Subject: New construction kit, fruit-picking robot

Hello,

We make construction kits that a large chain of toy shops sells under its own label. For next season they want a farm theme, and the lead set is a tracked fruit-picking robot: a hull on two tracks, an arm with a gripper, a tray for the picked fruit, and two work lights over it all. The children are eight and up. They build it, push it about indoors, and play at picking.

The chain has settled on 430 pieces, which goes on the box, and on 50,000 kits a year. It is a middle-priced set. The chain reopens our price every year, so cost matters a good deal, but a loose or sagging model would lose us the line.

What it must do:

- Work without batteries. The tracks must run when a child pushes it, and the arm must stay where it is put, holding a toy fruit of 2 g.
- Pick a fruit 70 mm out from one side of the vehicle, and bring it over the tray. The tray holds four more.
- Go together and come apart by hand, with no tools or glue.
- Fit a shop display window 210 mm long, 100 mm wide and 250 mm high, with the arm turned over the tray and any panels closed.
- Weigh no more than 400 g built, so that a child can lift it in one hand.
- Meet EN 71-1.

It must fit the common brick system that the children already own. Studs are 4.9 mm across and 1.7 mm high at 8 mm pitch. Plates are 3.2 mm high and bricks 9.6 mm. Pin holes are 4.85 mm, cross axles 4.75 mm across with 1.85 mm arms, and bars 3.18 mm.

How you make it, and who makes it, is up to you.

Regards

---

**What the play asks for**

The loads are small, so this is a problem of fits. Three things can go wrong: the arm sags, the turret tips off its bearing, or the tracks bind. The robot has to fit the 8 mm grid, and a child's hand is the only tool and the only motor.

**Tracks that close without a tensioner**

A one-piece rubber belt would be simple, but it has to be stretched to stay on. With axles in fixed holes, that pull would load them all the time and make the robot stiff to push. I choose loose links that hook together. They also give 84 of the 430 pieces.

The link pitch is 6.4 mm, two teeth of a module 1 wheel with 24 teeth. Twelve links go round the two end wheels, and the straight runs must hold a whole number of the rest. The end axles are 96 mm apart, so 2 × 96 / 6.4 + 12 = 42 links, exactly. Four axles at 32 mm suit both grids, since 32 is four studs and five links.

Each link has a 1.5 mm bar at one end and two hooks with a 1.6 mm bore at the other. The hook's mouth is 1.2 mm, so it snaps on and stays. The hooks stand 0.05 mm short of the pitch, which takes up the play when the chain is taut. Links and wheels are acetal, which slides well and springs back.

The axles run in two 14-stud bricks with pin holes, and a bush outside each brick leaves a gap of 0.2 mm at each side. The hull's side bricks hang 1.2 mm above the tracks.

**How long an arm**

The tracks are 90 mm wide over the treads, so a fruit 70 mm out from the side is 115 mm from the turret's axis. The shoulder stands 8 mm in front of that axis, the arm is 64 mm between its end holes, the elbow and forearm add 32 mm, and the stalk is held 24 mm beyond the wrist: 128 mm in all. A seven-hole arm would give 112 mm and miss. Eight holes would do, with 120 mm, but with nine the arm is the same piece as the upright, and one mould makes both.

The forearm could simply be pinned beside the arm, but the fruit would then hang 8 mm off centre. Two short side links carry it in line instead, and a cross axle locks them to it.

**Joints that hold a pose**

With a 2 g fruit, I reckon 8 g of arm, forearm and hoses about 60 mm from the shoulder, and 7 g of wrist, sensor and fruit about 105 mm out. That makes 0.078 N × 60 + 0.069 N × 105 = 12 mN·m.

Click hinges would hold this easily. But with 16 clicks a turn, one click at the shoulder moves the fruit 120 × sin 22.5° = 46 mm, and the mesh it must land on is only 32 mm across. I use plain friction pins. A slotted acetal pin has narrow crests 0.09 mm larger than the hole, and its leaves press them outward. I estimate 33 mN·m of hold, still to be tested. Elbow and wrist carry less weight on the same crests.

The shoulder's two cheeks sit on the mock cylinders beside the upright, so these are structure. Each is fixed to the upright by two pins.

**Keeping the turret down**

The turret turns on the rim of a disc of about 16 mm radius. The arm's moment about the slew axis is roughly 13 mN·m. The weight above the disc, about 39 g, resists with 0.38 N × 16 = 6 mN·m. A turret that merely rested there would tip over, so a cross axle with a 5.8 mm head below the bearing holds it down, with a pull of about 0.4 N. Two small fingers drag on the journal, so that the turret does not swing by itself.

**Gripper and tray**

Each jaw snaps onto its own post and opens 30°. Gearing them together would let one finger open both, but it needs teeth that mesh across the gap between them; I accept two separate jaws. Their tips form a V, so a stalk pushed at them wedges them open.

With the arm turned to the tray, the shoulder 42° down, the elbow 30° up and the wrist 5° up, the fruit hangs within 3 mm of the mesh's middle, lengthwise. The mesh has 2.6 mm openings and carries the 12 mm fruits.

**Lights on round masts**

A mast one stud wide would leave the arm the most room. But at 4 N of grip and half its width as lever, a push of about 0.2 N at the lamp, some 85 mm above the bridge, could start to prise it off there. Each mast is therefore two studs wide and holds by four studs at every joint from the deck to the lamp, also in the legs of the bridge that carries it. At the lamp that takes 16 N × 8 mm / 142 mm = 0.9 N.

Square masts would be in the way: their corners would come within 22.8 mm of the turret's axis, where the round plate under the turntable reaches 23.9 mm. Round ones stay 26 mm away, and the arm can turn 24° past the tray before it meets one. Their walls are 1.9 mm thick, to grip each stud on both sides.

I stack them from bricks 9.6 mm high. A single column of 48 mm, drawn upward from its mould with half a degree of draft, would lose 0.42 mm a side and no longer match its neighbours. The added joints do not weaken the mast, since the lowest one has the longest lever and gives way first.

**Making 430 pieces, 50,000 times**

That is 4.2 million track links a year, and stud fits that live on hundredths of a millimetre. Injection moulding in steel tools is the clear choice for everything. A stud is 0.03 mm tight in its room, so mating faces must hold 0.01 mm.

Bricks, plates and tiles are ABS, which is stiff and takes colour well. They are shells with half a degree of draft, straight where studs grip. A solid hull of 112 × 48 × 25.6 mm above its floor would alone weigh 138 cm³ × 1.05 = 145 g. Pin holes across the draw need slides from the sides. Pins and axles are acetal, parted lengthwise. Lenses and beacons are translucent coloured polycarbonate. The three hoses are soft TPE, moulded in their bow so that they do not prise at their plugs. There are no cables.

**Building it**

The order is rails and floor, lower hull, then axles, bushes, wheels and links. Each track's last link is rocked in on the upper run while that is still open. Upper hull, deck, box and tray follow, then turret, upright, arm and gripper, then the masts and panels, and last the loose fruit. To replace a piece, the child works back in the reverse order.

**Check against the brief**

- **430 pieces:** met, exactly.
- **Brick system:** met in the sizes, which are the brief's: studs 4.9 mm across and 1.7 mm high at 8 mm pitch, plates 3.2 mm, bricks 9.6 mm, pin holes 4.85 mm, axles 4.75 mm with 1.85 mm arms, bars 3.18 mm; the grip must be proved on first mouldings.
- **Display window:** met. It is 188 mm long, 90 mm wide, and 222 mm high with the lamp hoods at their highest, against 210 × 100 × 250 mm.
- **400 g:** about 335 g by estimate; to be weighed.
- **70 mm to one side:** met at 83 mm with the arm level, with a catch. The turret's hose meets the rear panel on the way, so the panel must be tipped out first. With it closed, the reach is 58 mm.
- **Over the tray, four fruits:** met. Next to the mesh is an open gap 16 mm long, and a fruit dropped there falls through. It must be closed: two 1 × 6 tiles across it, in place of the two 1 × 2 tiles at its ends, would do so and keep the count.
- **Holding a pose with 2 g:** about 2.8 times the need at the shoulder by estimate; to be tested, also after much play and with the elbow bent, where the hoses push back.
- **Tracks run when pushed:** to be tested.
- **By hand, without tools:** to be tested with children. Most pins need about 18 N to go in and 25 N to come out, and the sensor's mount up to 28 N to go in, which is a lot at eight. If it is too much for them, the mount's tab, now 0.03 mm tight in its slot, must be eased.
- **EN 71-1:** to be tested. The pieces are small, so the box needs the warning for under-threes.
- **Cost:** not costed. The kit uses about 80 different shapes, many of them only once. This is where I would look first when the price is reopened. Moulds, material and packing must be costed before release.

One more weak spot: the lamps stand 142 mm above the deck, and even with four studs at every joint a push of about 0.9 N there could start to prise a mast off. It presses straight back on, but a model that comes loose at a touch would lose the line, so this is to be tried with children. It stays open until each mast has a lock that does not rely on stud grip at any joint, such as a rod anchored in the deck and running up through bored bricks to the lamp; the model has none yet. A lock at the foot alone would not do, since the next joint up gives way at almost the same push. Two rods would also mean saving two pieces elsewhere, to keep to 430.

design.py (build123d, millimetres) builds the pieces and their assembly, and ends with product, the parts list, where each made piece names the folder of its shop programs. Its other words: bodies: what moves as one, the first standing still; joins: how the copies of a body hold; joints: a tree, each at 0 in the pose drawn; holds_by: the pair that keeps a setting, or hand, or load; stops: copies that meet at the end of a range; loops: pins that close a linkage; couples: gears, screws, belts and cables; rolls: how it runs on the floor; order: each copy with the way it comes from, and how far; show: about six seconds of the product at work; comes_out: pulls right out; along: threaded on before the wire is fixed; slings: cloth or cord fast to two bodies; yearly: how many are made in a year; spec: the ratings, loads, sizes and flows of such a product; drives: what moves each axis; tools: tool points with their payload. Part 1 of 2:

FILE: design.py
"""Tracked fruit-picking robot: a kit of 430 moulded bricks, pushed and posed by hand."""

import cmath
import math
from collections import defaultdict
from functools import cache

from build123d import *


# ---- Studded pieces: the sizes of the common 8 mm brick system
PITCH = 8.0
PLATE = 3.2
BRICK = 3 * PLATE
COURSES = 5  # of bricks in a mast's leg, and in its dark part above the bridge
PLAY = 0.2  # between neighbours
WIDE = PITCH - PLAY  # of a brick one stud wide, and of a beam
STUD_D = 4.9
# Brick moulds hold 0.01 on mating faces, and the system's fits count on it.
CLUTCH = 0.03  # interference of a stud in its room, and of a bar in its hole: about 4 N a stud
GRIP = 0.08  # where a hub goes oval, or the legs of a slit peg bend away
TIGHT = 0.05  # in clips, hinge seats and the wrist's fork
SNUG = 0.02  # of a stud in a closed round seat, which has to stretch
EASY = 0.04  # clearance of a key, and beside a bead or crest that grips
SOCKET = STUD_D - CLUTCH  # the room that takes a stud
STUD_H = 1.7
STUD_ROOM = 1.8
EASE = 0.2  # edge break that leads a stud in
DRAFT = 0.5
WALL = (WIDE - SOCKET) / 2
THIN_WALL = 1.2  # of bricks, whose ribs reach the studs
ROUND_WALL = 1.9  # of round 2 x 2 pieces; it grips each stud on both sides
RIB = 1.0
ROOF = 1.2
TUBE_GRIP = PITCH * math.sqrt(2) - SOCKET  # across the four scallops that press on the studs round a tube
SCALLOP_R = 2.7
TUBE_D = 6.8
TUBE_BORE = SOCKET  # takes a stud
POST_FLATS = PITCH - SOCKET  # between two studs; the post itself is a bar
POST_BORE = 1.3
DIMPLE_D = 2.5  # under each stud
FLANGE = 1.2  # of a round 1 x 1 plate
FOOT_D = 6.9  # of its foot
LIP = 1.7  # upright foot of a slope
NAIL_GROOVE = 0.4  # deep and high, round the foot of a tile
BAR_D = 3.18  # the system's bar, called 3.2
BAR_HOLE = BAR_D - CLUTCH  # of hollow studs and fruit; it takes a bar or a plate's post
CLIP_BORE = BAR_D - TIGHT
BALL_D = 4.4  # of a knot or knuckle on a bar

# ---- Beams, pins and cross axles of the same system
HOLE = 4.85
HOLE_LAND = 2.8  # its length without draft
HOLE_Z = 5.8  # above a holed brick's base
COUNTERBORE = 6.2
COUNTERBORE_DEEP = 0.8
SLEEVE_D = 6.8  # round a hole inside a brick
BEAM_H = 7.4
BEAM_WEB = 1.2
PIN_D = 4.8
PIN_COLLAR = 5.8
PIN_BAND = HOLE + 0.09  # over two crests
CREST_WIDE = 2.4
PIN_END_BAND = (3.1, 5.3)  # from the beam's face
PIN_WINDOW = (WIDE, 1.4)  # long, wide
PIN_LIP = 0.15  # beyond the hole
LIP_R = 2.2
PIN_SLOT_DEEP = 5.6
LEAD_IN = 30  # degrees, of lips, hooks and jaws
SLIT = 1.0  # lets a hub, eye or peg spring
AXLE_D = 4.75
AXLE_ARM = 1.85
WAIST_D = 6.8  # of a bush

# ---- Running gear
TEETH = 24
MODULE = 1.0
BACKLASH = 0.2
TOOTH_WIDE = 3.7
WHEEL_RIM_D = 19.0
WHEEL_WEB = 1.4
WHEEL_SLIT = 15.2  # long
LINK_PITCH = 6.4  # two teeth
LINK_BAR = 1.5
LINK_CHEEK = 1.0
LINK_PLAY = 0.1
HOOK_BORE = LINK_BAR + LINK_PLAY
HOOK_X = LINK_PITCH - LINK_PLAY / 2  # a taut chain has the true pitch
EYES_Y = TOOTH_WIDE / 2 + 0.3  # the inner cheeks guide the chain on the teeth
HOOKS_Y = EYES_Y + LINK_CHEEK + LINK_PLAY
EYE_R = 1.5
HOOK_R = 1.65
HOOK_MOUTH = LINK_BAR - 0.3
HOOK_ROOM = 2.3  # beside the bar, for the neighbour's hooks to come down and spring open
TREAD = (4.5, 18.0, 1.5)  # long, wide, thick
TREAD_PAD = 0.4  # the step up to the pad at each end
TREAD_TOP = 3.0  # above the bars
CHAIN_R = LINK_PITCH / 2 / math.sin(math.radians(360 / TEETH))
AXLE_Z = CHAIN_R + TREAD_TOP
AXLES_X = (-48, -16, 16, 48)
TRACK_Y = 36
LINK_TURN = 2 * 360 / TEETH  # of a wheel, for one link
LINKS = 2 * round((AXLES_X[-1] - AXLES_X[0]) / LINK_PITCH) + TEETH // 2
LINK_BEND = (-60, 33)  # inward and outward, until two treads meet
CLOSING_LINK = 3  # on the upper run, between the first two wheels
CLOSING_ROCK = (2.8, 50)  # it is rocked in about this place along it, through this angle

# ---- Hinge bricks and panels
HINGE_Z = 5.6
HINGE_FLOOR = 2.85
HINGE_CHEEK = 2.0
HINGE_BACK = 1.1
HINGE_R = 2.9
HINGE_MOUTH = BAR_D - 0.3
HINGE_LEAF = (6.0, 1.0)  # wide, thick
LUG_R = 2.2
LEAF_RIBS_X = 1.7
CLIP_MOUTH = 2.7
CLIP_R = 2.8
CLIP_WIDE = 3.2
CLIPS_X = 12
FLAG_BAR_Y = 7
FLAG_THICK = 1.6
FLAG_OUTLINE = [(15, -BALL_D / 2 - PLAY), (23.5, -12.5), (9.5, -40)]  # half of it, from the bar down
FLAP_TILT = 45
PANEL_TILT = 60

# ---- Arm: x runs back from the gripper, with the slew axis at 0
SLEW_X = 16
SLEW = 47.5
JOURNAL_D = 7.2  # of the turntable
DRUM_HOLE_DEEP = 7.2  # takes a pin up to its collar
DRAG_FINGER = (1.1, 4.0, 1.8)  # thick, wide, high: two give about 14 N mm
BRACKET_HOLES = (5.6, 5.6 + PITCH)
BEAM_HOLES = 9
FOREARM_HOLES = 4
SHOULDER_X = -PITCH
ELBOW_X = SHOULDER_X - (BEAM_HOLES - 1) * PITCH
WRIST_X = ELBOW_X - FOREARM_HOLES * PITCH

# ---- Gripper, from the wrist's axis
FORK_OUT = 6.4
FORK_FRONT = -7.7
FORK_EAR = 3.2
WRIST_KEY = (3.0, 1.2)  # reach, wide: it passes the fork's stub on its way in
WRIST_OVAL = (HOLE - GRIP, HOLE + TIGHT)  # the pin's ends, level and upright: they leave the fork's eyes room to go oval
ENTRY = 0.3  # lead-in of those ends, the key and the tab
FORK_STUB = (-5.0, 13.0)  # x, reach to each side
WRIST_TOP = 4.2
WRIST_DECK = 1.4
NOSE = (-17.5, 9.6)  # x, diameter
JAW_X, JAW_Y = -11.8, 6.5
JAW_BLOCK = (7.0, 6.2)  # square, high
JAW_HEEL = 1.3  # widens the block outward; it meets the fork when the jaw is open
JAW_THICK = 3.2
JAW_RECESS = (4.2, 1.0)  # across, deep: for the lip of its post
JAW_LIP = 0.25  # beyond the eye
JAW_POST_SLIT = 4.4  # deep
JAW_TIP = (-17, 4.3)
JAW_FACE = 6.1
JAW_THROAT_X = JAW_TIP[0] + (JAW_FACE - JAW_TIP[1]) / math.tan(math.radians(LEAD_IN))  # the two tips make a V that a stalk wedges open
FINGER = [(-3, -3), (-15, -1.5), JAW_TIP, (JAW_THROAT_X, JAW_FACE), (-9.8, JAW_FACE), (-9.8, 3.6), (-8.5, 1), (-3, 0.6)]
STALK_X = -24
MOUNT_X = -3.5
TAB = (1.7, 4.0)  # of the sensor mount: thick, deep
TAB_SLOT = (2 * STUD_H + PLAY / 2 + TAB[0], TAB[1] + 0.5)  # long, deep: its round ends lie beyond the tab, so that its walls spring
TAB_X = (FORK_FRONT - PITCH / 2) / 2
SENSOR_X = -6.0
SENSOR_Z = 4.3  # barrels above its foot
SENSOR_FRONT = -7.5

# ---- Hoses, fruit and fittings
HOSE_D = 4.2
HOSE_RIB = (0.16, 1.6)  # high, pitch
PLUG_D = 6.4
PLUG_LONG = 5.5
PLUG_COLLAR = (5.0, 2.5)  # across, long
SPIGOT = (WIDE - PLAY) / 2  # two share one pin hole
BARB_D = 5.4  # the hole squeezes a soft spigot's barbs by a tenth
SWIVEL = (3.9, 1.6, 3.4)  # the head on which a hose turns at the wrist: across, its neck's length, its whole length
ARM_HOSE_OUT = 20  # from the arm's middle to the centre of its loop
TURRET_HOSE = (17.0, 100, 13.0)  # upper bend's radius and angle, lower bend's radius
TURRET_HOSE_OUT = 24.5
FRUIT_D = 12.0
HELD_FRUIT_D = 10.4
FRUIT_FLAT = 0.85  # of the radius, at top and bottom
HELD_FRUIT_DROP = 10.7  # its centre below the arm
CALYX = (12.4, 1.2, 6)  # across, thick, leaves
PEG = 3.5
PEG_SLIT = 0.9
FRUIT_MOUTH = 3.5  # leads a peg in
CALYX_RELIEF = 2.0  # so deep the mouth leaves the root of a calyx's peg free
KNOT_SEAT = 1.5  # from the stalk's knot to the fruit
MESH = (3.6, 1.0, 1.2)  # pitch, bar, thick
FRUITS_AT = [(-91, -9.5), (-104.6, -0.6), (-86.4, 3.6), (-97.4, 9.6)]
DISH_D = 16.0
HANDLE_LONG = 16.0
HANDLE_OUT = 4.2
BEACON = (7.0, 7.0)  # across, high
BEACON_STEM = 6.5
TICK = (0.7, 0.25)  # wide, deep

# ---- Ranges, from the pose as built; each ends where two pieces meet
SLEW_RANGE = (-72, 70)
SHOULDER_RANGE = (-57, 117)
ELBOW_RANGE = (-112, 112)
WRIST_RANGE = (-95, 7)
JAW_OPEN = 30
PANEL_RANGE = (-2, 24)
FLAG_RANGE = (-9, 189)
FLAP_RANGE = (-2, 39)

# ---- Levels above the floor
RAIL_Z = AXLE_Z - HOLE_Z
FLOOR_Z = RAIL_Z + BRICK
LOWER_Z = FLOOR_Z + PLATE
UPPER_Z = LOWER_Z + BRICK
UNDER_DECK_Z = UPPER_Z + BRICK
DECK_Z = UNDER_DECK_Z + 2 * PLATE
TRAY_Z = DECK_Z + 3 * BRICK
TURNTABLE_Z = DECK_Z + BRICK + PLATE
DRUM_Z = TURNTABLE_Z + 2 * PLATE
BRACKET_Z = DRUM_Z + 2 * BRICK + PLATE
FOOT_Z = BRACKET_Z + BRACKET_HOLES[0]
ARM_Z = FOOT_Z + BEAM_HOLES * PITCH
BRIDGE_Z = DECK_Z + PLATE + COURSES * BRICK
MASTS_X, MAST_Y = (-8, 40), 24
BUTTONS_X = (-24, -8, 8, 24)
HANDLE_X = -32


# ================================================================ Features that the pieces share

BASE = (Align.CENTER, Align.CENTER, Align.MIN)
LEAN = math.tan(math.radians(DRAFT))
RAMP = math.tan(math.radians(LEAD_IN))


def span(studs):
    return studs * PITCH - PLAY


def cells(along, across):
    """The stud places of a piece, about its middle."""
    return [((i - (along - 1) / 2) * PITCH, (j - (across - 1) / 2) * PITCH) for i in range(along) for j in range(across)]


def round_cells(size):
    return [spot for spot in cells(size, size) if math.hypot(*spot) < size * PITCH / 2 - 2]


def turned(profile, axis=Axis.Z):
    """A solid of revolution from (radius, z) corners; about X they are (x, radius)."""
    with BuildPart() as solid:
        with BuildSketch(Plane.XZ):
            with BuildLine():
                Polyline(*profile, close=True)
            make_face()
        revolve(axis=axis)
    return solid.part


def barrel(across, long, way=1):
    """A cylinder along Z about the origin, drafted both ways from its middle; way -1 drafts it as a hole."""
    r, end = across / 2, across / 2 - way * long / 2 * LEAN
    return turned([(0, -long / 2), (end, -long / 2), (r, 0), (end, long / 2), (0, long / 2)])


@cache
def stud(hollow=False):
    r, bore = STUD_D / 2, BAR_HOLE / 2 * hollow
    return turned([(bore, 0), (r, 0), (r, STUD_H - EASE), (r - EASE, STUD_H), (bore, STUD_H)])


def add_studs(spots, z, hollow=False, dimpled=True):
    """Solid studs are dimpled from below, against sink marks."""
    if not spots:
        return
    with Locations(*[(x, y, z) for x, y in spots]):
        add(stud(hollow))
    if dimpled and not hollow:
        with Locations(*[(x, y, z - ROOF) for x, y in spots]):
            Cone(DIMPLE_D / 2, DIMPLE_D / 2 - 0.1, STUD_H, align=BASE, mode=Mode.SUBTRACT)


@cache
def tube(outer, bore, high):
    """A tube or post: straight where the studs grip."""
    r, b = outer / 2, bore / 2
    if high <= PLATE:
        return turned([(b, 0), (r, 0), (r, high), (b, high)])
    lean = (high - STUD_ROOM) * 1.5 * LEAN
    inside = [(b - lean, high), (b, STUD_ROOM)] if bore else [(0, high)]
    return turned([(b, 0), (r, 0), (r, STUD_ROOM), (r + lean, high), *inside])


@cache
def stud_tube(high):
    """The tube between four studs; its bore takes a fifth."""
    with BuildPart() as solid:
        add(tube(TUBE_D, TUBE_BORE, high))
        with PolarLocations(TUBE_GRIP / 2 + SCALLOP_R, 4, start_angle=45):
            Cylinder(SCALLOP_R, STUD_ROOM, align=BASE, mode=Mode.SUBTRACT)
    return solid.part


@cache
def stud_post(high):
    """The post between two studs of a row; it also fits a hollow stud."""
    with BuildPart() as solid:
        add(tube(BAR_D, POST_BORE, high))
        with PolarLocations(POST_FLATS / 2, 2):
            Box(1, BAR_D, STUD_ROOM, align=(Align.MIN, Align.CENTER, Align.MIN), mode=Mode.SUBTRACT)
    return solid.part


@cache
def round_seat(deep):
    """A round room for a stud."""
    r = (STUD_D - SNUG) / 2
    return turned([(0, 0), (r, 0), (r, deep), (0, deep)])


@cache
def rib(high):
    """Stands on a brick's wall and presses on a stud; straight there, and drafted above."""
    with BuildPart() as solid:
        Box(RIB, WALL, STUD_ROOM, align=BASE)
        extrude(solid.faces().sort_by(Axis.Z)[-1], amount=high - STUD_ROOM, taper=-DRAFT)
    return solid.part


@cache
def room(along, across, deep):
    """The hollow under a plate or brick, less its tubes, posts and ribs."""
    ribbed = deep > PLATE
    wall = THIN_WALL if ribbed else WALL
    with BuildPart() as hollow:
        with BuildSketch():
            Rectangle(span(along) - 2 * wall, span(across) - 2 * wall)
        extrude(amount=deep, taper=DRAFT * ribbed)
        if ribbed:
            with GridLocations(PITCH, span(across) - WALL, along, 2):
                add(rib(deep), mode=Mode.SUBTRACT)
            with GridLocations(span(along) - WALL, PITCH, 2, across):
                add(rib(deep), rotation=(0, 0, 90), mode=Mode.SUBTRACT)
        if along > 1:
            with GridLocations(PITCH, PITCH, along - 1, max(across - 1, 1)):
                add(stud_tube(deep) if across > 1 else stud_post(deep), mode=Mode.SUBTRACT)
    return hollow.part


def brick(along, across, high, studs=None, hollow=False):
    """A brick or plate; with no studs, a tile."""
    with BuildPart() as piece:
        with BuildSketch():
            Rectangle(span(along), span(across))
        extrude(amount=high, taper=DRAFT)
        add(room(along, across, high - ROOF), mode=Mode.SUBTRACT)
        add_studs(cells(along, across) if studs is None else studs, high, hollow)
    return piece.part


def tile(along, across):
    with BuildPart() as piece:
        add(brick(along, across, PLATE, studs=[]))
        chamfer(piece.faces().sort_by(Axis.Z)[-1].edges(), EASE)
        with BuildSketch():
            Rectangle(along * PITCH, across * PITCH)
            Rectangle(span(along) - 2 * NAIL_GROOVE, span(across) - 2 * NAIL_GROOVE, mode=Mode.SUBTRACT)
        extrude(amount=NAIL_GROOVE, mode=Mode.SUBTRACT)
    return piece.part


@cache
def pin_hole():
    """The system's pin hole along Z: straight where it grips, drafted beyond, and counterbored at both faces."""
    r, c, face = HOLE / 2, COUNTERBORE / 2, WIDE / 2
    floor = face - COUNTERBORE_DEEP
    half = [(r, HOLE_LAND / 2), (r + 1.5 * (floor - HOLE_LAND / 2) * LEAN, floor), (c - 0.05, floor), (c, face), (0, face)]
    return turned([(x, -z) for x, z in half[::-1]] + half)


@cache
def cross(along, across):
    """The system's cross; its tips lie on a circle of one diameter along X, and of another across."""
    with BuildSketch() as section:
        for envelope, turn in ((along, 0), (across, 90)):
            with BuildSketch():
                Rectangle(envelope + 1, AXLE_ARM, rotation=turn)
                Circle(envelope / 2, mode=Mode.INTERSECT)
    return section.sketch


def cross_seat():
    """Grips an axle on two tips only, so that the hub can go oval and a hand can push it on."""
    return cross(AXLE_D - GRIP, AXLE_D + GRIP)


@cache
def cross_hole(long):
    """Takes the system's cross axle: tight in its middle, and drafted toward both ends; along Z about the origin."""
    with BuildPart() as hole:
        with BuildSketch():
            add(cross_seat())
        extrude(amount=long / 2, taper=-DRAFT)
        mirror(about=Plane.XY)
    return hole.part


@cache
def axle(long):
    """A cross axle along Z about the origin, with lead-ins."""
    r, end, lead = AXLE_D / 2, long / 2, 0.5
    with BuildPart() as piece:
        with BuildSketch(Plane.XY.offset(-end)):
            add(cross(AXLE_D + 1, AXLE_D + 1))
        extrude(amount=long)
        add(turned([(0, -end), (r - lead, -end), (r, lead - end), (r, end - lead), (r - lead, end), (0, end)]), mode=Mode.INTERSECT)
    return piece.part


@cache
def crests(low, high, across=PIN_BAND):
    """A friction crest on each leaf of a pin, ramped at both ends. It is narrow, so that the leaf's edges stay clear of the hole."""
    foot = PIN_D / 2 - 0.05
    with BuildPart() as solid:
        add(turned([(0, low - 0.4), (foot, low - 0.4), (across / 2, low), (across / 2, high), (foot, high + 0.4), (0, high + 0.4)]))
        Box(CREST_WIDE, PITCH, 2 * PITCH, mode=Mode.INTERSECT)
    return solid.part


@cache
def pin_end(collar=True, across=PIN_BAND):
    """The slotted end of a friction pin, from a beam's face at z = 0 through its hole.
    Each leaf has a crescent lip, ramped both ways, that snaps into the far counterbore: in with about 18 N, out with 25."""
    r, seat = PIN_D / 2, COUNTERBORE_DEEP - 0.05
    lip, tip, nose = WIDE - COUNTERBORE_DEEP, WIDE - 0.05, 0.5
    root = [(PIN_COLLAR / 2, 0), (PIN_COLLAR / 2, seat), (r, seat)] if collar else [(r, 0)]
    with BuildPart() as end:
        add(turned([(0, 0), *root, (r, tip - 0.3), (r - 0.3 * RAMP, tip), (0, tip)]))
        add(crests(*PIN_END_BAND, across))
        with GridLocations(0, HOLE + 2 * (PIN_LIP - LIP_R), 1, 2):
            add(turned([(0, lip - 0.1), (LIP_R - 0.25, lip - 0.1), (LIP_R, lip + 0.15), (LIP_R, tip - nose), (LIP_R - nose * RAMP, tip), (0, tip)]))
        with BuildSketch(Plane.YZ):
            with Locations((0, tip)):
                SlotOverall(2 * PIN_SLOT_DEEP, SLIT, rotation=90)
        extrude(amount=PITCH, both=True, mode=Mode.SUBTRACT)
    return end.part


@cache
def pin_middle(long):
    """The middle of a friction pin, along Z about the origin."""
    with BuildPart() as middle:
        Cylinder(PIN_D / 2, long)
        add(crests(-HOLE_LAND / 2, HOLE_LAND / 2))
    return middle.part


@cache
def pin_window():
    """Runs through a pin's middle for a beam's whole width, and leaves two stout leaves that carry the crests."""
    with BuildPart() as window:
        with BuildSketch(Plane.YZ):
            SlotOverall(*PIN_WINDOW, rotation=90)
        extrude(amount=PITCH, both=True)
    return window.part


@cache
def pin_bore():
    """Cores a pin's end, to take the system's bar; it closes in a cone toward the beam's face."""
    r = BAR_D / 2
    return turned([(0, 0), (PIN_WINDOW[1] / 2, 0), (r - 2 * LEAN, 2), (r, 4), (r, PITCH), (0, PITCH)])


def add_side_pin(z):
    """Adds a friction pin along +Y to a sleeve that stands on the Z axis."""
    face = Plane((0, PITCH / 2 + PLAY / 2, z), x_dir=(1, 0, 0), z_dir=(0, 1, 0))
    with Locations(face):
        Cylinder(PIN_COLLAR / 2, face.origin.Y, align=(Align.CENTER, Align.CENTER, Align.MAX))
        add(pin_end())
        add(pin_bore(), mode=Mode.SUBTRACT)


@cache
def peg():
    """A slit peg for a closed bar hole, down from the origin; it is tight only at its bead."""
    r, bead = (BAR_HOLE - EASY) / 2, (BAR_HOLE + GRIP) / 2
    with BuildPart() as piece:
        add(turned([(0, 0), (r, 0), (r, 1.8 - PEG), (bead, 1.5 - PEG), (bead, 0.3 - PEG), (r - 0.05, -PEG), (0, -PEG)]))
        with Locations((0, 0, -PEG)):
            Box(PEG_SLIT, PITCH, PEG - 0.3, align=BASE, mode=Mode.SUBTRACT)
    return piece.part


def beam(holes, crossed=False):
    """A beam along X from its first hole; the holes lie along Z. crossed: the first takes an axle."""
    with BuildPart() as piece:
        with BuildSketch():
            with Locations(((holes - 1) * PITCH / 2, 0)):
                SlotCenterToCenter((holes - 1) * PITCH, BEAM_H)
        extrude(amount=WIDE / 2, both=True, taper=DRAFT)
        with Locations(*[(k * PITCH, 0) for k in range(crossed, holes)]):
            add(pin_hole(), mode=Mode.SUBTRACT)
        if crossed:
            add(cross_hole(WIDE), mode=Mode.SUBTRACT)
        with Locations(*[((k + 0.5) * PITCH, 0) for k in range(holes - 1)]):
            add(beam_pockets(), mode=Mode.SUBTRACT)
    return piece.part


@cache
def beam_pockets():
    """Cores a beam out between two holes, from both faces."""
    with BuildPart() as pockets:
        with BuildSketch(Plane.XY.offset(WIDE / 2)):
            with GridLocations(0, 3.7, 1, 2):
                Rectangle(PITCH / 2 + 1, 1.4)
            with GridLocations(PITCH, 0, 2, 1):
                Circle(BEAM_H / 2 - 0.05, mode=Mode.SUBTRACT)
        extrude(amount=(BEAM_WEB - WIDE) / 2, taper=DRAFT)
        mirror(about=Plane.XY)
    return pockets.part


@cache
def sleeve():
    """The section round a pin hole inside a brick, about the hole; it hangs from the roof."""
    r, high = SLEEVE_D / 2, BRICK - ROOF / 2 - HOLE_Z
    with BuildSketch() as section:
        Circle(r)
        Polygon((r, 0), (r + 2 * high * LEAN, high), (-r - 2 * high * LEAN, high), (-r, 0), align=None)
    return section.sketch


def holed_brick(along):
    """A brick one stud wide, with a pin hole between each two studs."""
    holes = [(x, 0, HOLE_Z) for x, _ in cells(along - 1, 1)]
    with BuildPart() as piece:
        add(brick(along, 1, BRICK, hollow=True))
        with BuildSketch(Plane.XZ):
            with Locations(*[(x, z) for x, _, z in holes]):
                add(sleeve())
        extrude(amount=WIDE / 2 - THIN_WALL / 2, both=True)
        with Locations(*holes):
            add(pin_hole(), rotation=(90, 0, 0), mode=Mode.SUBTRACT)
    return piece.part


def round_shell(size, high, wall=WALL):
    """A round plate or brick with nothing inside; its rim is notched for the studs that it stands over."""
    r = span(size) / 2
    with BuildPart() as piece:
        with BuildSketch():
            Circle(r)
        extrude(amount=high, taper=1.5 * DRAFT)
        with BuildSketch():
            Circle(r - wall)
        extrude(amount=high - ROOF, taper=2 * DRAFT * (high > PLATE), mode=Mode.SUBTRACT)
        with BuildSketch():
            for x, y in cells(size, size):
                out = math.hypot(x, y) - r
                with Locations(Location((x, y), math.degrees(math.atan2(y, x)))):
                    if -SOCKET / 2 - WALL < out < 0:
                        Circle(SOCKET / 2)
                    if -SOCKET / 2 - 0.5 < out < SOCKET / 2:
                        Rectangle(PITCH, SOCKET, align=(Align.CENTER if out > 0 else Align.MIN, Align.CENTER))
        extrude(amount=PLATE - ROOF, mode=Mode.SUBTRACT)
        add_studs(round_cells(size), high, dimpled=high <= PLATE)
    return piece.part


def hub(high):
    """The stout middle tube of a round piece, scalloped for the four studs round it."""
    with BuildPart() as solid:
        add(tube(BEAM_H - PLAY, 0, high))
        with Locations(*cells(2, 2)):
            Cylinder(SOCKET / 2, PLATE - ROOF, align=BASE, mode=Mode.SUBTRACT)
    return solid.part


def round_stud_plate():
    r, foot, step = WIDE / 2, FOOT_D / 2, PLATE - FLANGE
    with BuildPart() as piece:
        add(turned([(0, 0), (foot, 0), (foot, step), (r, step), (r, PLATE), (0, PLATE)]))
        add(round_seat(PLATE - ROOF), mode=Mode.SUBTRACT)
        add_studs([(0, 0)], PLATE)
    return piece.part


def slope(ticks=()):
    """A 2 x 2 slope that falls toward -Y. ticks: (angle, centre, inner radius, outer radius) of a dial's marks on its face."""
    half = span(2) / 2
    face = Plane((0, -half / 2, (LIP + BRICK) / 2), x_dir=(1, 0, 0), z_dir=(0, -1, 1))
    with BuildPart() as piece:
        add(brick(2, 2, BRICK, studs=cells(2, 2)[1::2]))
        with BuildPart(mode=Mode.PRIVATE) as skin:
            with BuildSketch():
                Rectangle(2 * half - 1, 2 * half - 1)
            extrude(amount=BRICK - ROOF / 2)
            split(bisect_by=face.offset(-ROOF), keep=Keep.TOP)
        add(skin.part)
        split(bisect_by=face, keep=Keep.BOTTOM)
        if ticks:
            with BuildSketch(face.offset(TICK[1])):
                for angle, (x, y), inner, outer in ticks:
                    with Locations(Location((x, y), angle)):
                        with Locations(((inner + outer) / 2, 0)):
                            Rectangle(outer - inner, TICK[0])
            extrude(amount=2 * TICK[1] * math.sqrt(2), dir=(0, 0, -1), mode=Mode.SUBTRACT)
    return piece.part


def fruit(across, mouth_deep):
    """A ball with a bar hole in its top, about its centre; it is cored from below."""
    flat, r = across / 2 * FRUIT_FLAT, BAR_HOLE / 2
    with BuildPart() as piece:
        Sphere(across / 2)
        Box(across, across, 2 * flat, mode=Mode.INTERSECT)
        add(turned([(0, ROOF / 2), (r, ROOF / 2), (r, flat - mouth_deep), (FRUIT_MOUTH / 2, flat), (0, flat)]), mode=Mode.SUBTRACT)
        with BuildSketch(Plane.XY.offset(-flat)):
            Circle(across / 6)
        extrude(amount=flat - ROOF / 2, taper=DRAFT, mode=Mode.SUBTRACT)
    return piece.part


def rod(across, long):
    """A round-ended bar along X from the origin."""
    with BuildPart() as piece:
        with BuildSketch():
            with BuildLine():
                Polyline((long, 0), (0, 0), (0, across / 2), (long - across / 2, across / 2))
                RadiusArc((long - across / 2, across / 2), (long, 0), across / 2)
            make_face()
        revolve(axis=Axis.X)
    return piece.part


@cache
def plug(socket=False):
    """A hose's end, from the face that it sits on up Z. Its spigot has two barbs for a pin hole; or its socket snaps over a head and turns on it."""
    r, collar, top = PLUG_D / 2, PLUG_COLLAR[0] / 2, PLUG_LONG + PLUG_COLLAR[1]
    if socket:
        head, neck, long = SWIVEL
        mouth, chamber = (BAR_D + PLAY / 2) / 2, (head + PLAY) / 2
        foot = [(0, long + PLAY), (chamber - 0.5, long + PLAY), (chamber, long - 0.6), (chamber, neck + 0.1), (mouth, neck - 0.3), (mouth, 0.4), (mouth + 0.4, 0)]
    else:
        core, barb = HOLE / 2, BARB_D / 2
        foot = [(0, -SPIGOT), (core - 0.2, -SPIGOT)]
        for back in (1.2 - SPIGOT, 2.6 - SPIGOT):
            foot += [(barb, back - 0.4), (barb, back), (core, back), (core, back + 0.4)]
        foot[-1] = (core, 0)
    return turned([*foot, (r, 0), (r, PLUG_LONG - 1), (collar, PLUG_LONG), (collar, top - 0.3), (collar - 0.3, top), (0, top)])


def hose(path, plugs):
    """A soft ribbed hose along a flat path, with a plug at each end."""
    rib_high, rib_pitch = HOSE_RIB
    start = PLUG_LONG + PLUG_COLLAR[1] - 1
    steps = 2 * round((path.length - 2 * start) / rib_pitch)
    across = lambda t, way=1: Plane(path @ t, x_dir=(0, 0, 1), z_dir=(path % t) * way)
    with BuildPart() as piece:
        rings = []
        for k in range(steps + 1):
            with BuildSketch(across((start + k * (path.length - 2 * start) / steps) / path.length), mode=Mode.PRIVATE) as ring:
                Circle(HOSE_D / 2 - rib_high * (k % 2))
            rings.append(ring.sketch)
        loft(rings, ruled=True)
        for end, solid in zip((across(0), across(1, -1)), plugs):
            with Locations(end):
                add(solid)
    return piece.part


# ================================================================ The pieces


@cache
def make_plate_1x1():
    return brick(1, 1, PLATE)


@cache
def make_plate_1x2():
    return brick(2, 1, PLATE)


@cache
def make_plate_1x4():
    return brick(4, 1, PLATE)


@cache
def make_plate_1x6():
    return brick(6, 1, PLATE)


@cache
def make_plate_1x10():
    return brick(10, 1, PLATE)


@cache
def make_plate_2x2():
    return brick(2, 2, PLATE)


@cache
def make_plate_2x3():
    return brick(3, 2, PLATE)


@cache
def make_plate_2x4():
    return brick(4, 2, PLATE)


@cache
def make_plate_2x6():
    return brick(6, 2, PLATE)


@cache
def make_plate_2x8():
    return brick(8, 2, PLATE)


@cache
def make_plate_4x8():
    return brick(8, 4, PLATE)


@cache
def make_plate_6x8():
    return brick(8, 6, PLATE)


@cache
def make_tile_1x2():
    return tile(2, 1)


@cache
def make_tile_1x4():
    return tile(4, 1)


@cache
def make_tile_1x6():
    return tile(6, 1)


@cache
def make_tile_2x3():
    return tile(3, 2)


@cache
def make_tile_2x4():
    return tile(4, 2)


@cache
def make_tile_4x6():
    return tile(6, 4)


@cache
def make_brick_1x1():
    return brick(1, 1, BRICK)


@cache
def make_brick_1x2():
    return brick(2, 1, BRICK)


@cache
def make_brick_1x3():
    return brick(3, 1, BRICK)


@cache
def make_brick_1x4():
    return brick(4, 1, BRICK)


@cache
def make_brick_2x4():
    return brick(4, 2, BRICK)


@cache
def make_holed_brick_1x2():
    return holed_brick(2)


@cache
def make_holed_brick_1x14():
    return holed_brick(14)


@cache
def make_jumper_1x2():
    return brick(2, 1, PLATE, studs=[(0, 0)], hollow=True)


@cache
def make_round_brick_2x2():
    """One course of a mast; its studs are trimmed to its rim."""
    with BuildPart() as piece:
        add(round_shell(2, BRICK, ROUND_WALL))
        add(stud_tube(BRICK - ROOF))
        with BuildSketch(Plane.XY.offset(BRICK)):
            Circle(PITCH + 1)
            Circle(span(2) / 2 - PLAY, mode=Mode.SUBTRACT)
        extrude(amount=STUD_H, mode=Mode.SUBTRACT)
    return piece.part


@cache
def make_corner_plate():
    """A 3 x 3 plate, its -X -Y corner cut off over two studs."""
    half, short = span(3) / 2, PITCH / 2
    studs = [(x, y) for x, y in cells(3, 3) if x + y >= 0]
    with BuildPart() as piece:
        with BuildSketch() as outline:
            Polygon((short, -half), (half, -half), (half, half), (-half, half), (-half, short), align=None)
        extrude(amount=PLATE, taper=DRAFT)
        with BuildSketch():
            add(outline.sketch)
            offset(amount=-WALL, kind=Kind.INTERSECTION)
        extrude(amount=PLATE - ROOF, mode=Mode.SUBTRACT)
        with Locations((short, short), (short, -short), (-short, short)):
            add(stud_tube(PLATE - ROOF))
        with Locations((0, -PITCH), (-PITCH, 0)):
            Cylinder(SOCKET / 2, PLATE - ROOF, align=BASE, mode=Mode.SUBTRACT)
        add_studs(studs, PLATE)
    return piece.part


@cache
def make_rail_plate():
    """A 1 x 2 plate with a thin rail along its -Y side."""
    with BuildPart() as piece:
        add(brick(2, 1, PLATE))
        with Locations((0, 0.5 - WIDE / 2, 0)):
            Box(span(2) - PLAY, PLATE + 0.5, 1.4, align=(Align.CENTER, Align.MAX, Align.MIN))
    return piece.part


@cache
def make_bar_plate():
    """A 1 x 4 plate that carries the far panel's bar on three arms."""
    reach = span(4) / 2 - 0.1
    with BuildPart() as piece:
        add(brick(4, 1, PLATE, studs=cells(4, 1)[::3]))
        with BuildSketch(Plane.YZ.offset(-reach)):
            with Locations((FLAG_BAR_Y, PLATE / 2)):
                Circle(BAR_D / 2)
        extrude(amount=2 * reach)
        for x in (1 - reach, 0, reach - 1):
            with BuildSketch(Plane.YZ.offset(x)):
                with Locations((FLAG_BAR_Y, PLATE / 2)):
                    Circle(BALL_D / 2)
                    Rectangle(FLAG_BAR_Y - WIDE / 2 + 0.5, 2.4, align=(Align.MAX, Align.CENTER))
            extrude(amount=1, both=True)
    return piece.part


@cache
def make_mesh():
    """A diagonal lattice between two rows of four studs."""
    pitch, bar, thick = MESH
    with BuildPart() as piece:
        with GridLocations(5 * PITCH, 0, 2, 1):
            add(brick(4, 1, PLATE), rotation=(0, 0, 90))
        with BuildSketch():
            Rectangle(span(4) + 1, span(4) - PLAY)
            with Locations(*[((i + j) * pitch / math.sqrt(2), (i - j) * pitch / math.sqrt(2)) for i in range(-5, 6) for j in range(-5, 6) if abs(i) + abs(j) <= 5]):
                Rectangle(pitch - bar, pitch - bar, rotation=45, mode=Mode.SUBTRACT)
        extrude(amount=thick)
    return piece.part


@cache
def make_round_plate_1x1():
    return round_stud_plate()


@cache
def make_lens():
    return round_stud_plate()


@cache
def make_round_tile():
    r = WIDE / 2
    with BuildPart() as piece:
        with BuildSketch():
            Circle(r)
        extrude(amount=PLATE, taper=DRAFT)
        fillet(piece.edges().sort_by(Axis.Z)[-1], 0.3)
        add(round_seat(PLATE - ROOF), mode=Mode.SUBTRACT)
    return piece.part


@cache
def make_round_plate_2x2():
    with BuildPart() as piece:
        add(round_shell(2, PLATE, ROUND_WALL))
        add(hub(PLATE - ROOF))
        add(round_seat(PLATE - ROOF), mode=Mode.SUBTRACT)
        with BuildSketch(Plane.XY.offset(PLATE)):
            Circle(PITCH + 1)
            Circle(span(2) / 2 - PLAY / 2, mode=Mode.SUBTRACT)
        extrude(amount=STUD_H, mode=Mode.SUBTRACT)
    return piece.part


@cache
def make_round_plate_6x6():
    with BuildPart() as piece:
        add(round_shell(6, PLATE))
        with Locations(*[spot for spot in cells(5, 5) if math.hypot(*spot) < 2.3 * PITCH]):
            add(stud_tube(PLATE - ROOF))
    return piece.part


@cache
def make_turntable_base():
    """A smooth 4 x 4 plate. The turret's axle runs in its middle, with the head below; two fingers drag on the turning plate's journal."""
    thick, wide, high = DRAG_FINGER
    with BuildPart() as piece:
        add(tile(4, 4))
        Cylinder(HOLE / 2, PLATE, align=BASE, mode=Mode.SUBTRACT)
        Cylinder(TUBE_D / 2 + 0.1, PLATE - ROOF, align=BASE, mode=Mode.SUBTRACT)
        with BuildSketch(Plane.XY.offset(PLATE)):
            Circle(JOURNAL_D / 2 + thick)
            Circle((JOURNAL_D - TIGHT) / 2, mode=Mode.SUBTRACT)
            Rectangle(2 * PITCH, wide, mode=Mode.INTERSECT)
        extrude(amount=high)
    return piece.part


@cache
def make_turntable_top():
    """Turns on its rim. Its journal tapers, so that only the fingers' tips touch it."""
    r, deep = JOURNAL_D / 2, PLATE - ROOF
    with BuildPart() as piece:
        add(round_shell(4, PLATE))
        add(turned([(0, 0), (r - 0.15, 0), (r, deep - 0.8), (r, deep), (0, deep)]))
        with Locations((0, 0, PLATE / 2)):
            add(cross_hole(PLATE), mode=Mode.SUBTRACT)
    return piece.part


@cache
def make_drum():
    """A round 4 x 4 brick with four pin holes in its side."""
    r, deep = span(4) / 2, DRUM_HOLE_DEEP
    with BuildPart() as boss:
        with BuildSketch(Plane.YZ.offset(r - 0.8)):
            add(sleeve())
        extrude(amount=-PITCH)
        split(bisect_by=Plane((r - deep - 1.55, 0, 0), z_dir=(1, 0, 2 * LEAN)), keep=Keep.TOP)
    with BuildPart() as piece:
        add(round_shell(4, BRICK))
        add(hub(BRICK - ROOF))
        with PolarLocations(PITCH, 4):
            add(stud_tube(BRICK - ROOF))
        with Locations((0, 0, BRICK / 2)):
            add(cross_hole(BRICK), mode=Mode.SUBTRACT)
        with Locations((0, 0, HOLE_Z)):
            with PolarLocations(0, 4):
                add(boss.part)
            with PolarLocations(r, 4):
                add(barrel(HOLE + 2 * deep * LEAN, 2 * deep), rotation=(0, 90, 0), mode=Mode.SUBTRACT)
    return piece.part


@cache
def make_slope():
    return slope()


@cache
def make_gauge_slope():
    hub = (0, -2.2)
    return slope([(angle, hub, 4.4, 6.0) for angle in range(0, 181, 20)] + [(70, hub, -0.5, 3.8)])


@cache
def make_dial_slope():
    hub = (0, 0)
    return slope([(angle, hub, 2.7, 3.9) for angle in range(0, 360, 30)] + [(225, hub, -0.4, 2.1)])


@cache
def make_lamp_bowl():
    """An inverted double slope: 2 x 2 at its foot, 2 x 4 at its top, with a well one plate above the foot."""
    foot, top, side = span(2) / 2, span(4) / 2, span(2) / 2
    inner = PITCH + PLAY / 2
    with BuildPart() as piece:
        with BuildSketch(Plane.XZ):
            Polygon((-foot, 0), (foot, 0), (top, BRICK - LIP), (top, BRICK), (-top, BRICK), (-top, BRICK - LIP), align=None)
        extrude(amount=side, both=True)
        with BuildSketch(Plane.XY.offset(BRICK)):
            Rectangle(2 * top + 1, 2 * side)
        extrude(amount=-BRICK, taper=DRAFT, mode=Mode.INTERSECT)
        with BuildSketch(Plane.XY.offset(PLATE)):
            Rectangle(2 * inner, 2 * side + 1)
        extrude(amount=BRICK, taper=-DRAFT, mode=Mode.SUBTRACT)
        add(room(2, 2, PLATE - ROOF), mode=Mode.SUBTRACT)
        with BuildPart(mode=Mode.SUBTRACT):
            with BuildSketch(Plane.XY.offset(BRICK)):
                with Locations((1.5 * PITCH, 0)):
                    Rectangle(WIDE - 2 * ROOF, span(2) - 2 * THIN_WALL)
            extrude(amount=-BRICK, taper=DRAFT)
            split(bisect_by=Plane((foot, 0, 0), z_dir=(-1, 0, 1)).offset(THIN_WALL), keep=Keep.TOP)
            with BuildSketch(Plane.XY.offset(BRICK)):
                with Locations((1.5 * PITCH, -PITCH / 2), (1.5 * PITCH, PITCH / 2)):
                    Rectangle(PITCH, STUD_D + 0.1)
            extrude(amount=-BRICK, taper=-DRAFT, mode=Mode.SUBTRACT)
            mirror(about=Plane.YZ)
        add_studs(cells(2, 2), PLATE)
        with GridLocations(3 * PITCH, PITCH, 2, 2):
            with Locations((0, 0, BRICK)):
                add(stud(hollow=True))
                Cone(BAR_HOLE / 2 - 0.1, BAR_HOLE / 2, 2.6, align=(Align.CENTER, Align.CENTER, Align.MAX), mode=Mode.SUBTRACT)
    return piece.part


@cache
def hinge_seat():
    """The open seat in a hinge's cheek, about its axis; it is slit below, so that it springs."""
    with BuildSketch() as section:
        Circle(CLIP_BORE / 2)
        Polygon((-HINGE_MOUTH / 2, 0), (HINGE_MOUTH / 2, 0), (HINGE_MOUTH / 2 + 0.2, PLATE), (-HINGE_MOUTH / 2 - 0.2, PLATE), align=None)
        Rectangle(SLIT, HINGE_Z - HINGE_FLOOR, align=(Align.CENTER, Align.MAX))
    return section.sketch


@cache
def make_hinge_base():
    """Two cheeks and a back wall on a 1 x 2 floor; the leaf tips toward -Y."""
    half, side = WIDE / 2 - 0.05, span(2) / 2 - 0.03
    with BuildPart() as piece:
        with BuildSketch(Plane.XY.offset(HINGE_FLOOR)):
            with Locations((0, half)):
                Rectangle(2 * side, HINGE_R + half, align=(Align.CENTER, Align.MAX))
            with Locations((0, half - HINGE_BACK)):
                Rectangle(span(2) - 2 * HINGE_CHEEK, PITCH, align=(Align.CENTER, Align.MAX), mode=Mode.SUBTRACT)
        extrude(amount=HINGE_Z + HINGE_R - HINGE_FLOOR, taper=DRAFT)
        with BuildSketch(Plane.YZ):
            with Locations((0, HINGE_Z)):
                Rectangle(PLATE, PLATE, align=(Align.MAX, Align.MIN))
                Circle(HINGE_R, mode=Mode.SUBTRACT)
                add(hinge_seat())
        extrude(amount=PITCH, both=True, mode=Mode.SUBTRACT)
        with BuildSketch():
            Rectangle(span(2), WIDE)
        extrude(amount=HINGE_FLOOR, taper=DRAFT)
        add(room(2, 1, STUD_ROOM), mode=Mode.SUBTRACT)
    return piece.part


@cache
def make_hinge_leaf():
    """Two studs on a leaf, with ribs, lugs and stub pins; about its axis, which is X."""
    (wide, thick), top = HINGE_LEAF, BRICK - HINGE_Z
    lug = span(2) / 2 - HINGE_CHEEK - PLAY / 2
    with BuildPart() as piece:
        for x, long in ((lug, WALL), (LEAF_RIBS_X + RIB / 2, RIB)):
            with BuildSketch(Plane.YZ.offset(x)):
                Circle(LUG_R)
                Rectangle(2 * LUG_R, top - thick, align=(Align.CENTER, Align.MIN))
            extrude(amount=-long)
        with BuildSketch(Plane.YZ.offset(lug)):
            Circle(BAR_D / 2)
        extrude(amount=HINGE_CHEEK)
        mirror(about=Plane.YZ)
        with Locations((0, 0, top - thick)):
            Box(span(2), wide, thick, align=BASE)
        with Locations(*[(x, y, top) for x, y in cells(2, 1)]):
            add(stud())
    return piece.part


@cache
def make_flag():
    """The six-sided far panel, hanging from two clips on the X axis that open toward -Y."""
    with BuildPart() as piece:
        with BuildSketch(Plane.XZ):
            Polygon(*FLAG_OUTLINE[::-1], *[(-x, z) for x, z in FLAG_OUTLINE], align=None)
        extrude(amount=FLAG_THICK / 2, both=True)
        for x in (-CLIPS_X, CLIPS_X):
            with BuildSketch(Plane.YZ.offset(x)):
                Circle(CLIP_R)
                Circle(CLIP_BORE / 2, mode=Mode.SUBTRACT)
                Rectangle(CLIP_R, CLIP_MOUTH, align=(Align.MAX, Align.CENTER), mode=Mode.SUBTRACT)
            extrude(amount=CLIP_WIDE / 2, both=True)
    return piece.part


@cache
def make_dish():
    """Its boss is slit behind, to spring onto a stud."""
    r, boss = DISH_D / 2, FOOT_D / 2
    with BuildPart() as piece:
        with BuildSketch(Plane.XZ):
            with BuildLine():
                Polyline((r, 0.7), (r, 0), (r - 1, 0))
                RadiusArc((r - 1, 0), (boss, PLATE - 1.3), -10)
                Polyline((boss, PLATE - 1.3), (boss, 0), (0, 0), (0, PLATE), (STUD_D / 2 + 0.3, PLATE))
                RadiusArc((STUD_D / 2 + 0.3, PLATE), (r, 0.7), 12)
            make_face()
        revolve(axis=Axis.Z)
        Cylinder(SOCKET / 2, STUD_ROOM, align=BASE, mode=Mode.SUBTRACT)
        Box(SLIT, FOOT_D + 0.1, STUD_ROOM - EASE, align=BASE, mode=Mode.SUBTRACT)
        add_studs([(0, 0)], PLATE, hollow=True)
    return piece.part


@cache
def make_handle():
    """A T of bars; the stem runs down Z, into a hollow stud."""
    with BuildPart() as piece:
        Sphere(BALL_D / 2)
        with PolarLocations(0, 2):
            add(rod(BAR_D, HANDLE_LONG / 2))
        with BuildSketch():
            Circle(BAR_D / 2)
        extrude(amount=-HANDLE_OUT - STUD_H)
        chamfer(piece.edges().sort_by(Axis.Z)[0], EASE)
    return piece.part


@cache
def make_fruit():
    return fruit(FRUIT_D, CALYX_RELIEF)


@cache
def make_small_fruit():
    return fruit(HELD_FRUIT_D, EASE)


@cache
def make_calyx():
    """Six leaves on a slit peg, which is oval and straight, so that it draws out of its mould."""
    across, thick, leaves = CALYX
    with BuildPart() as piece:
        with BuildSketch():
            Ellipse((BAR_HOLE + GRIP) / 2, (BAR_HOLE - EASY) / 2)
        extrude(amount=-PEG)
        chamfer(piece.edges().sort_by(Axis.Z)[0], EASE)
        with Locations((0, 0, -PEG)):
            Box(PEG_SLIT, PITCH, PEG - 0.3, align=BASE, mode=Mode.SUBTRACT)
        with BuildSketch():
            Circle(across / 4)
            with PolarLocations(across / 2 - 2.5, leaves):
                Ellipse(2.5, 2.0)
        extrude(amount=thick)
        with Locations((0, 0, thick)):
            Cylinder(POST_BORE / 2, 2 * TICK[1], mode=Mode.SUBTRACT)
    return piece.part


@cache
def make_stalk():
    """A bar with a knot and a side shoot, about the knot."""
    with BuildPart() as piece:
        Sphere(BALL_D / 2)
        add(rod(BAR_D, PITCH), rotation=(0, 0, 180))
        add(rod(BAR_D, PITCH + 0.6), rotation=(0, -90, 0))
        with Locations((0, 0, -KNOT_SEAT)):
            add(peg())
    return piece.part


@cache
def make_wheel():
    """A spur gear of 24 teeth, with a gap at the top; four pin holes stand round its cross hole, which is slit to spring."""
    pitch_r = MODULE * TEETH / 2
    base_r, root_r, tip_r = pitch_r * math.cos(math.radians(20)), pitch_r - 1.25 * MODULE, pitch_r + 0.9 * MODULE
    involute = lambda r: math.sqrt((r / base_r) ** 2 - 1) - math.acos(base_r / r)
    half_angle = lambda r: (math.pi * MODULE / 2 - BACKLASH) / 2 / pitch_r + involute(pitch_r) - involute(max(r, base_r))
    flank = lambda r, side: (r * math.cos(half_angle(r)), side * r * math.sin(half_angle(r)))
    with BuildSketch() as tooth:
        with BuildLine():
            for side in (1, -1):
                ThreePointArc(flank(base_r, side), flank(pitch_r, side), flank(tip_r, side))
            Line(flank(tip_r, 1), flank(tip_r, -1))
            Polyline(flank(base_r, 1), flank(root_r - 0.2, 1), flank(root_r - 0.2, -1), flank(base_r, -1))
        make_face()
    with BuildPart() as piece:
        with BuildSketch():
            Circle(root_r)
            with PolarLocations(0, TEETH, start_angle=180 / TEETH):
                add(tooth.sketch)
            Circle(WHEEL_RIM_D / 2, mode=Mode.SUBTRACT)
        extrude(amount=TOOTH_WIDE / 2, both=True)
        Cylinder(WHEEL_RIM_D / 2, WHEEL_WEB)
        add(barrel(PITCH + 1.2, WIDE))
        with GridLocations(PITCH, PITCH, 2, 2):
            add(barrel(SLEEVE_D, WIDE))
            add(barrel(HOLE, WIDE, -1), mode=Mode.SUBTRACT)
        with GridLocations(0, WHEEL_SLIT, 1, 2):
            Cylinder(1.1, WIDE, mode=Mode.SUBTRACT)
        Box(SLIT, WHEEL_SLIT, WIDE, mode=Mode.SUBTRACT)
        add(cross_hole(WIDE), mode=Mode.SUBTRACT)
    return piece.part


@cache
def hook_eye():
    """The bore of a link's hook, about its middle, and the flared mouth below it."""
    throat, neck = HOOK_MOUTH / 2, -HOOK_BORE / 2
    lips = [(throat, 0), (throat, neck), (throat + (HOOK_R + neck) * RAMP, -HOOK_R)]
    with BuildSketch() as section:
        Circle(HOOK_BORE / 2)
        Polygon(*lips[::-1], *[(-x, z) for x, z in lips], align=None)
    return section.sketch


@cache
def make_track_link():
    """Its bar lies on the Y axis, its hooks one pitch along X, and its tread outward along Z."""
    long, wide, thick = TREAD
    under, inner, outer = TREAD_TOP - thick, EYES_Y, HOOKS_Y
    web_end, pad_y = LINK_PITCH - EYE_R - 0.5, outer + LINK_CHEEK + PLAY
    with BuildPart() as piece:
        with BuildSketch(Plane.XZ.offset(inner)):
            Circle(EYE_R)
            Rectangle(web_end, 2 * EYE_R, align=(Align.MIN, Align.CENTER))
        extrude(amount=LINK_CHEEK)
        with BuildSketch(Plane.XZ.offset(outer)):
            with Locations((HOOK_X, 0)):
                Circle(HOOK_R)
                Rectangle(HOOK_X - HOOK_ROOM, 2 * EYE_R, align=(Align.MAX, Align.CENTER))
                add(hook_eye(), mode=Mode.SUBTRACT)
        extrude(amount=LINK_CHEEK)
        with Locations((HOOK_ROOM, -inner, -EYE_R)):
            Box(web_end - HOOK_ROOM, outer + LINK_CHEEK - inner, EYE_R + under, align=(Align.MIN, Align.MAX, Align.MIN))
        mirror(about=Plane.XZ)
        Cylinder(LINK_BAR / 2, 2 * (outer + LINK_CHEEK), rotation=(90, 0, 0))
        with BuildSketch(Plane.XY.offset(under)):
            with Locations((LINK_PITCH / 2, 0)):
                Rectangle(long, wide)
                Circle(1.1, mode=Mode.SUBTRACT)
            with GridLocations(0, inner + LINK_CHEEK + pad_y, 1, 2):
                Rectangle(2 * HOOK_ROOM, pad_y - inner - LINK_CHEEK, mode=Mode.SUBTRACT)
        extrude(amount=thick)
        with Locations((LINK_PITCH / 2, 0, TREAD_TOP)):
            Box(LINK_PITCH, 2 * pad_y, 2 * TREAD_PAD, mode=Mode.SUBTRACT)
    return piece.part


@cache
def make_axle_3():
    return axle(span(3))


@cache
def make_axle_10():
    return axle(span(10))


@cache
def make_turret_axle():
    """A cross axle with a head, which keeps the turret on its turntable."""
    with BuildPart() as piece:
        with Locations((0, 0, span(2) / 2)):
            add(axle(span(2)))
        Cylinder(PIN_COLLAR / 2, PLATE - ROOF - 1.5 * PLAY, align=BASE)
    return piece.part

@cache
def make_bush():
    r, waist, end, flange = BEAM_H / 2, WAIST_D / 2, WIDE / 2, 1.2
    with BuildPart() as piece:
        add(turned([(0, -end), (r, -end), (r, flange - end), (waist, flange - end), (waist, end - flange), (r, end - flange), (r, end), (0, end)]))
        add(cross_hole(WIDE), mode=Mode.SUBTRACT)
    return piece.part


@cache
def make_spacer():
    with BuildPart() as piece:
        add(barrel(BEAM_H, WIDE))
        add(cross_hole(WIDE), mode=Mode.SUBTRACT)
    return piece.part


@cache
def make_long_pin():
    """A friction pin through three beams, along Z, with its collar between the upper two."""
    face = PITCH / 2 + PLAY / 2
    with BuildPart() as piece:
        add(pin_middle(2 * face))
        with Locations((0, 0, face)):
            add(pin_end())
            Cylinder(PIN_COLLAR / 2, PLAY + COUNTERBORE_DEEP - 0.05, align=(Align.CENTER, Align.CENTER, Align.MAX))
        with Locations((0, 0, -face)):
            add(pin_end(collar=False), rotation=(180, 0, 0))
        add(pin_window(), mode=Mode.SUBTRACT)
        with Locations(Pos(0, 0, face + ROOF / 2), Pos(0, 0, -face - ROOF / 2) * Rot(180, 0, 0)):
            add(pin_bore(), mode=Mode.SUBTRACT)
    return piece.part


@cache
def make_half_pin():
    """A pin along +Z with a hollow stud along -Z; its crests are light, so that it turns before the piece on its stud does."""
    with BuildPart() as piece:
        add(pin_end(across=HOLE + CLUTCH))
        add(stud(), rotation=(180, 0, 0))
        Cylinder(BAR_HOLE / 2, 2 * PITCH, mode=Mode.SUBTRACT)
    return piece.part


@cache
def make_wrist_pin():
    """A friction pin whose oval ends are pressed into the fork, one of them keyed; a hose turns on the head at each end."""
    face, r = PITCH / 2, BAR_D / 2
    head, neck, long = SWIVEL
    level, upright = WRIST_OVAL
    with BuildPart() as piece:
        with BuildSketch(Plane.XY.offset(face)):
            Circle(level / 2)
        with BuildSketch(Plane.XY.offset(face + ENTRY)) as oval:
            Ellipse(level / 2, upright / 2)
        loft()
        extrude(oval.sketch, amount=FORK_OUT - face - ENTRY)
        chamfer(piece.edges().sort_by(Axis.Z)[-1], EASE)
        with Locations((0, 0, FORK_OUT)):
            add(turned([(0, 0), (r, 0), (r, neck - 0.15), (head / 2, neck + 0.25), (head / 2, long - 1), (head / 2 - RAMP, long), (0, long)]))
        mirror(about=Plane.XY)
        with BuildSketch(Plane.YZ) as key:
            with Locations((0, face)):
                Rectangle(WRIST_KEY[1] - EASY, FORK_OUT - face, align=(Align.CENTER, Align.MIN))
            chamfer(key.vertices().group_by(Axis.Y)[0], ENTRY)
        extrude(amount=-WRIST_KEY[0])
        add(pin_middle(2 * face))
        add(pin_window(), mode=Mode.SUBTRACT)
    return piece.part


@cache
def make_pin_block():
    """A sleeve for an axle along Z, with a friction pin along +Y."""
    with BuildPart() as piece:
        Cylinder(BEAM_H / 2, WIDE)
        add_side_pin(0)
        add(cross_hole(WIDE), mode=Mode.SUBTRACT)
    return piece.part


@cache
def make_ribbed_sleeve():
    """Joins two axles end to end: grooved at its ends, with four flats in the middle. Its upper end has a friction pin along +Y."""
    r, end = BEAM_H / 2, span(3) / 2
    with BuildPart() as piece:
        Cylinder(r, 2 * end)
        with BuildSketch(Plane.XZ):
            with Locations(*[(r, way * (end - 1.8 - 2.2 * k)) for way in (1, -1) for k in range(3)]):
                Rectangle(BEAM_H - WAIST_D, 1.1)
        revolve(axis=Axis.Z, mode=Mode.SUBTRACT)
        with PolarLocations(r, 4):
            Box(2.2, BEAM_H, PITCH - 2, mode=Mode.SUBTRACT)
        add_side_pin(PITCH)
        for way in (1, -1):
            with BuildSketch(Plane.XY.offset(way * (PITCH / 2 - PLAY))):
                add(cross_seat())
            extrude(amount=way * (PITCH + PLAY), taper=-DRAFT, mode=Mode.SUBTRACT)
        add(barrel(2, PITCH, -1), mode=Mode.SUBTRACT)
    return piece.part


@cache
def make_cross_block():
    """Two pin holes along Z, and an axle hole along Y at the origin."""
    with BuildPart() as piece:
        with Locations((-2 * PITCH, 0)):
            add(beam(2))
        with Locations((-PITCH / 2 - 0.9, 0)):
            Box(PITCH / 2, BEAM_H - 0.1, 5.4, align=(Align.MIN, Align.CENTER, Align.CENTER))
        add(make_bush(), rotation=(90, 0, 0))
        add(cross_hole(WIDE), rotation=(90, 0, 0), mode=Mode.SUBTRACT)
    return piece.part


@cache
def make_beam_9():
    return beam(BEAM_HOLES)


@cache
def make_forearm_beam():
    return beam(FOREARM_HOLES, crossed=True)


@cache
def make_side_link():
    return beam(2, crossed=True)


@cache
def make_bracket():
    """A 1 x 2 tile with an upright of two pin holes along Y."""
    low, high = BRACKET_HOLES
    with BuildPart() as piece:
        with BuildSketch(Plane.XZ):
            Rectangle(span(2), PLATE, align=(Align.CENTER, Align.MIN))
            with Locations((0, high)):
                Circle(BEAM_H / 2)
                Rectangle(BEAM_H, high - PLATE, align=(Align.CENTER, Align.MAX))
        extrude(amount=WIDE / 2, both=True, taper=DRAFT)
        add(room(2, 1, PLATE - ROOF), mode=Mode.SUBTRACT)
        with Locations((0, 0, low), (0, 0, high)):
            add(pin_hole(), rotation=(90, 0, 0), mode=Mode.SUBTRACT)
        with Locations((0, 0, (low + high) / 2)):
            add(beam_pockets(), rotation=(90, 0, 90), mode=Mode.SUBTRACT)
    return piece.part


@cache
def make_beacon_stem():
    """An axle below a collar, and a hollow stem above it for the beacon."""
    top = BEACON_STEM + 3
    with BuildPart() as piece:
        with Locations((0, 0, 0.6 - PITCH)):
            add(axle(2 * PITCH + 0.8))
        add(turned([(0, 0), (PLUG_D / 2, 0), (PLUG_D / 2, 0.9), (STUD_D / 2, 1.8), (STUD_D / 2, top - EASE), (STUD_D / 2 - EASE, top), (0, top)]))
        with BuildSketch(Plane.XY.offset(top)):
            Circle(1.4)
        extrude(amount=2 - top, taper=DRAFT, mode=Mode.SUBTRACT)
    return piece.part


@cache
def make_beacon():
    across, high = BEACON
    with BuildPart() as piece:
        with BuildSketch():
            Circle(across / 2)
        extrude(amount=high, taper=DRAFT)
        fillet(piece.edges().sort_by(Axis.Z)[-1], 2.6)
        add(round_seat(3), mode=Mode.SUBTRACT)
        with Locations((0, 0, 3)):
            Cone(SOCKET / 2 - 0.4, 1, high - 4.5, align=BASE, mode=Mode.SUBTRACT)
    return piece.part


@cache
def jaw_post():
    """Hangs from the origin. The jaw's eye grips its straight root; below that it is slit, and the leg toward +Y has a lip that snaps into the jaw's recess."""
    r, long, lip_r = BAR_D / 2, JAW_BLOCK[1] + PLAY / 2, 1.4
    root, lip, tip = JAW_POST_SLIT - long, JAW_RECESS[1] - long, BAR_D / 2 - 1.5 * JAW_POST_SLIT * LEAN
    with BuildPart() as post:
        add(turned([(0, 0), (r, 0), (r, root), (tip, 0.3 - long), (tip - 0.3 * RAMP, -long), (0, -long)]))
        with Locations((0, CLIP_BORE / 2 + JAW_LIP - lip_r, 0)):
            add(turned([(0, lip + 0.05), (lip_r - 0.35, lip + 0.05), (lip_r, lip - 0.2), (lip_r, 0.65 - long), (lip_r - 0.65 * RAMP, -long), (0, -long)]))
        with BuildSketch(Plane.YZ):
            with Locations((0, root)):
                Trapezoid(PEG_SLIT + 0.1, JAW_POST_SLIT, 90 - 1.5 * DRAFT, align=(Align.CENTER, Align.MAX))
        extrude(amount=BAR_D, both=True, mode=Mode.SUBTRACT)
    return post.part


@cache
def make_wrist_block():
    """A fork on the Y axis, with a deck that reaches forward over two posts for the jaws, and ears that stop them."""
    r, under = BEAM_H / 2, WRIST_TOP - WRIST_DECK
    ear_x, ear_y = FORK_FRONT + FORK_EAR * math.tan(math.radians(JAW_OPEN)), FORK_OUT + FORK_EAR
    half = [(FORK_FRONT, FORK_OUT), (ear_x, ear_y), (-PITCH / 2, ear_y), (-PITCH / 2, FORK_OUT), (r, FORK_OUT), (r, PITCH / 2), (-PITCH / 2, PITCH / 2)]
    with BuildPart() as piece:
        with BuildSketch():
            Polygon(*half[::-1], *[(x, -y) for x, y in half], align=None)
        extrude(amount=r, both=True, taper=DRAFT)
        with BuildSketch(Plane.XZ):
            Rectangle(PITCH, PITCH, align=(Align.MIN, Align.CENTER))
            Circle(r - 0.05, mode=Mode.SUBTRACT)
            Circle(HOLE / 2)
        extrude(amount=PITCH, both=True, mode=Mode.SUBTRACT)
        Box(WRIST_KEY[0] + PLAY / 2, FORK_OUT, WRIST_KEY[1], align=(Align.MAX, Align.MAX, Align.CENTER), mode=Mode.SUBTRACT)
        with Locations((FORK_STUB[0], 0, 0)):
            with PolarLocations(FORK_OUT - 1, 2, start_angle=90):
                add(rod(BAR_D, FORK_STUB[1] - FORK_OUT + 1))
        with BuildSketch(Plane.XY.offset(under)):
            with Locations((-PITCH / 2, 0)):
                Rectangle(-JAW_X - PITCH / 2, 2 * FORK_OUT, align=(Align.MAX, Align.CENTER))
            with Locations((JAW_X, 0)):
                SlotCenterToCenter(2 * JAW_Y, BAR_D + 2, rotation=90)
            with Locations((NOSE[0], 0)):
                Circle(NOSE[1] / 2)
        extrude(amount=WRIST_DECK)
        with Locations(Pos(JAW_X, JAW_Y, under), Location((JAW_X, -JAW_Y, under), 180)):
            add(jaw_post())
        with BuildSketch(Plane.XY.offset(WRIST_TOP)):
            with Locations((TAB_X, 0)):
                SlotOverall(TAB_SLOT[0], TAB[0], rotation=90)
        extrude(amount=-TAB_SLOT[1], mode=Mode.SUBTRACT)
    return piece.part
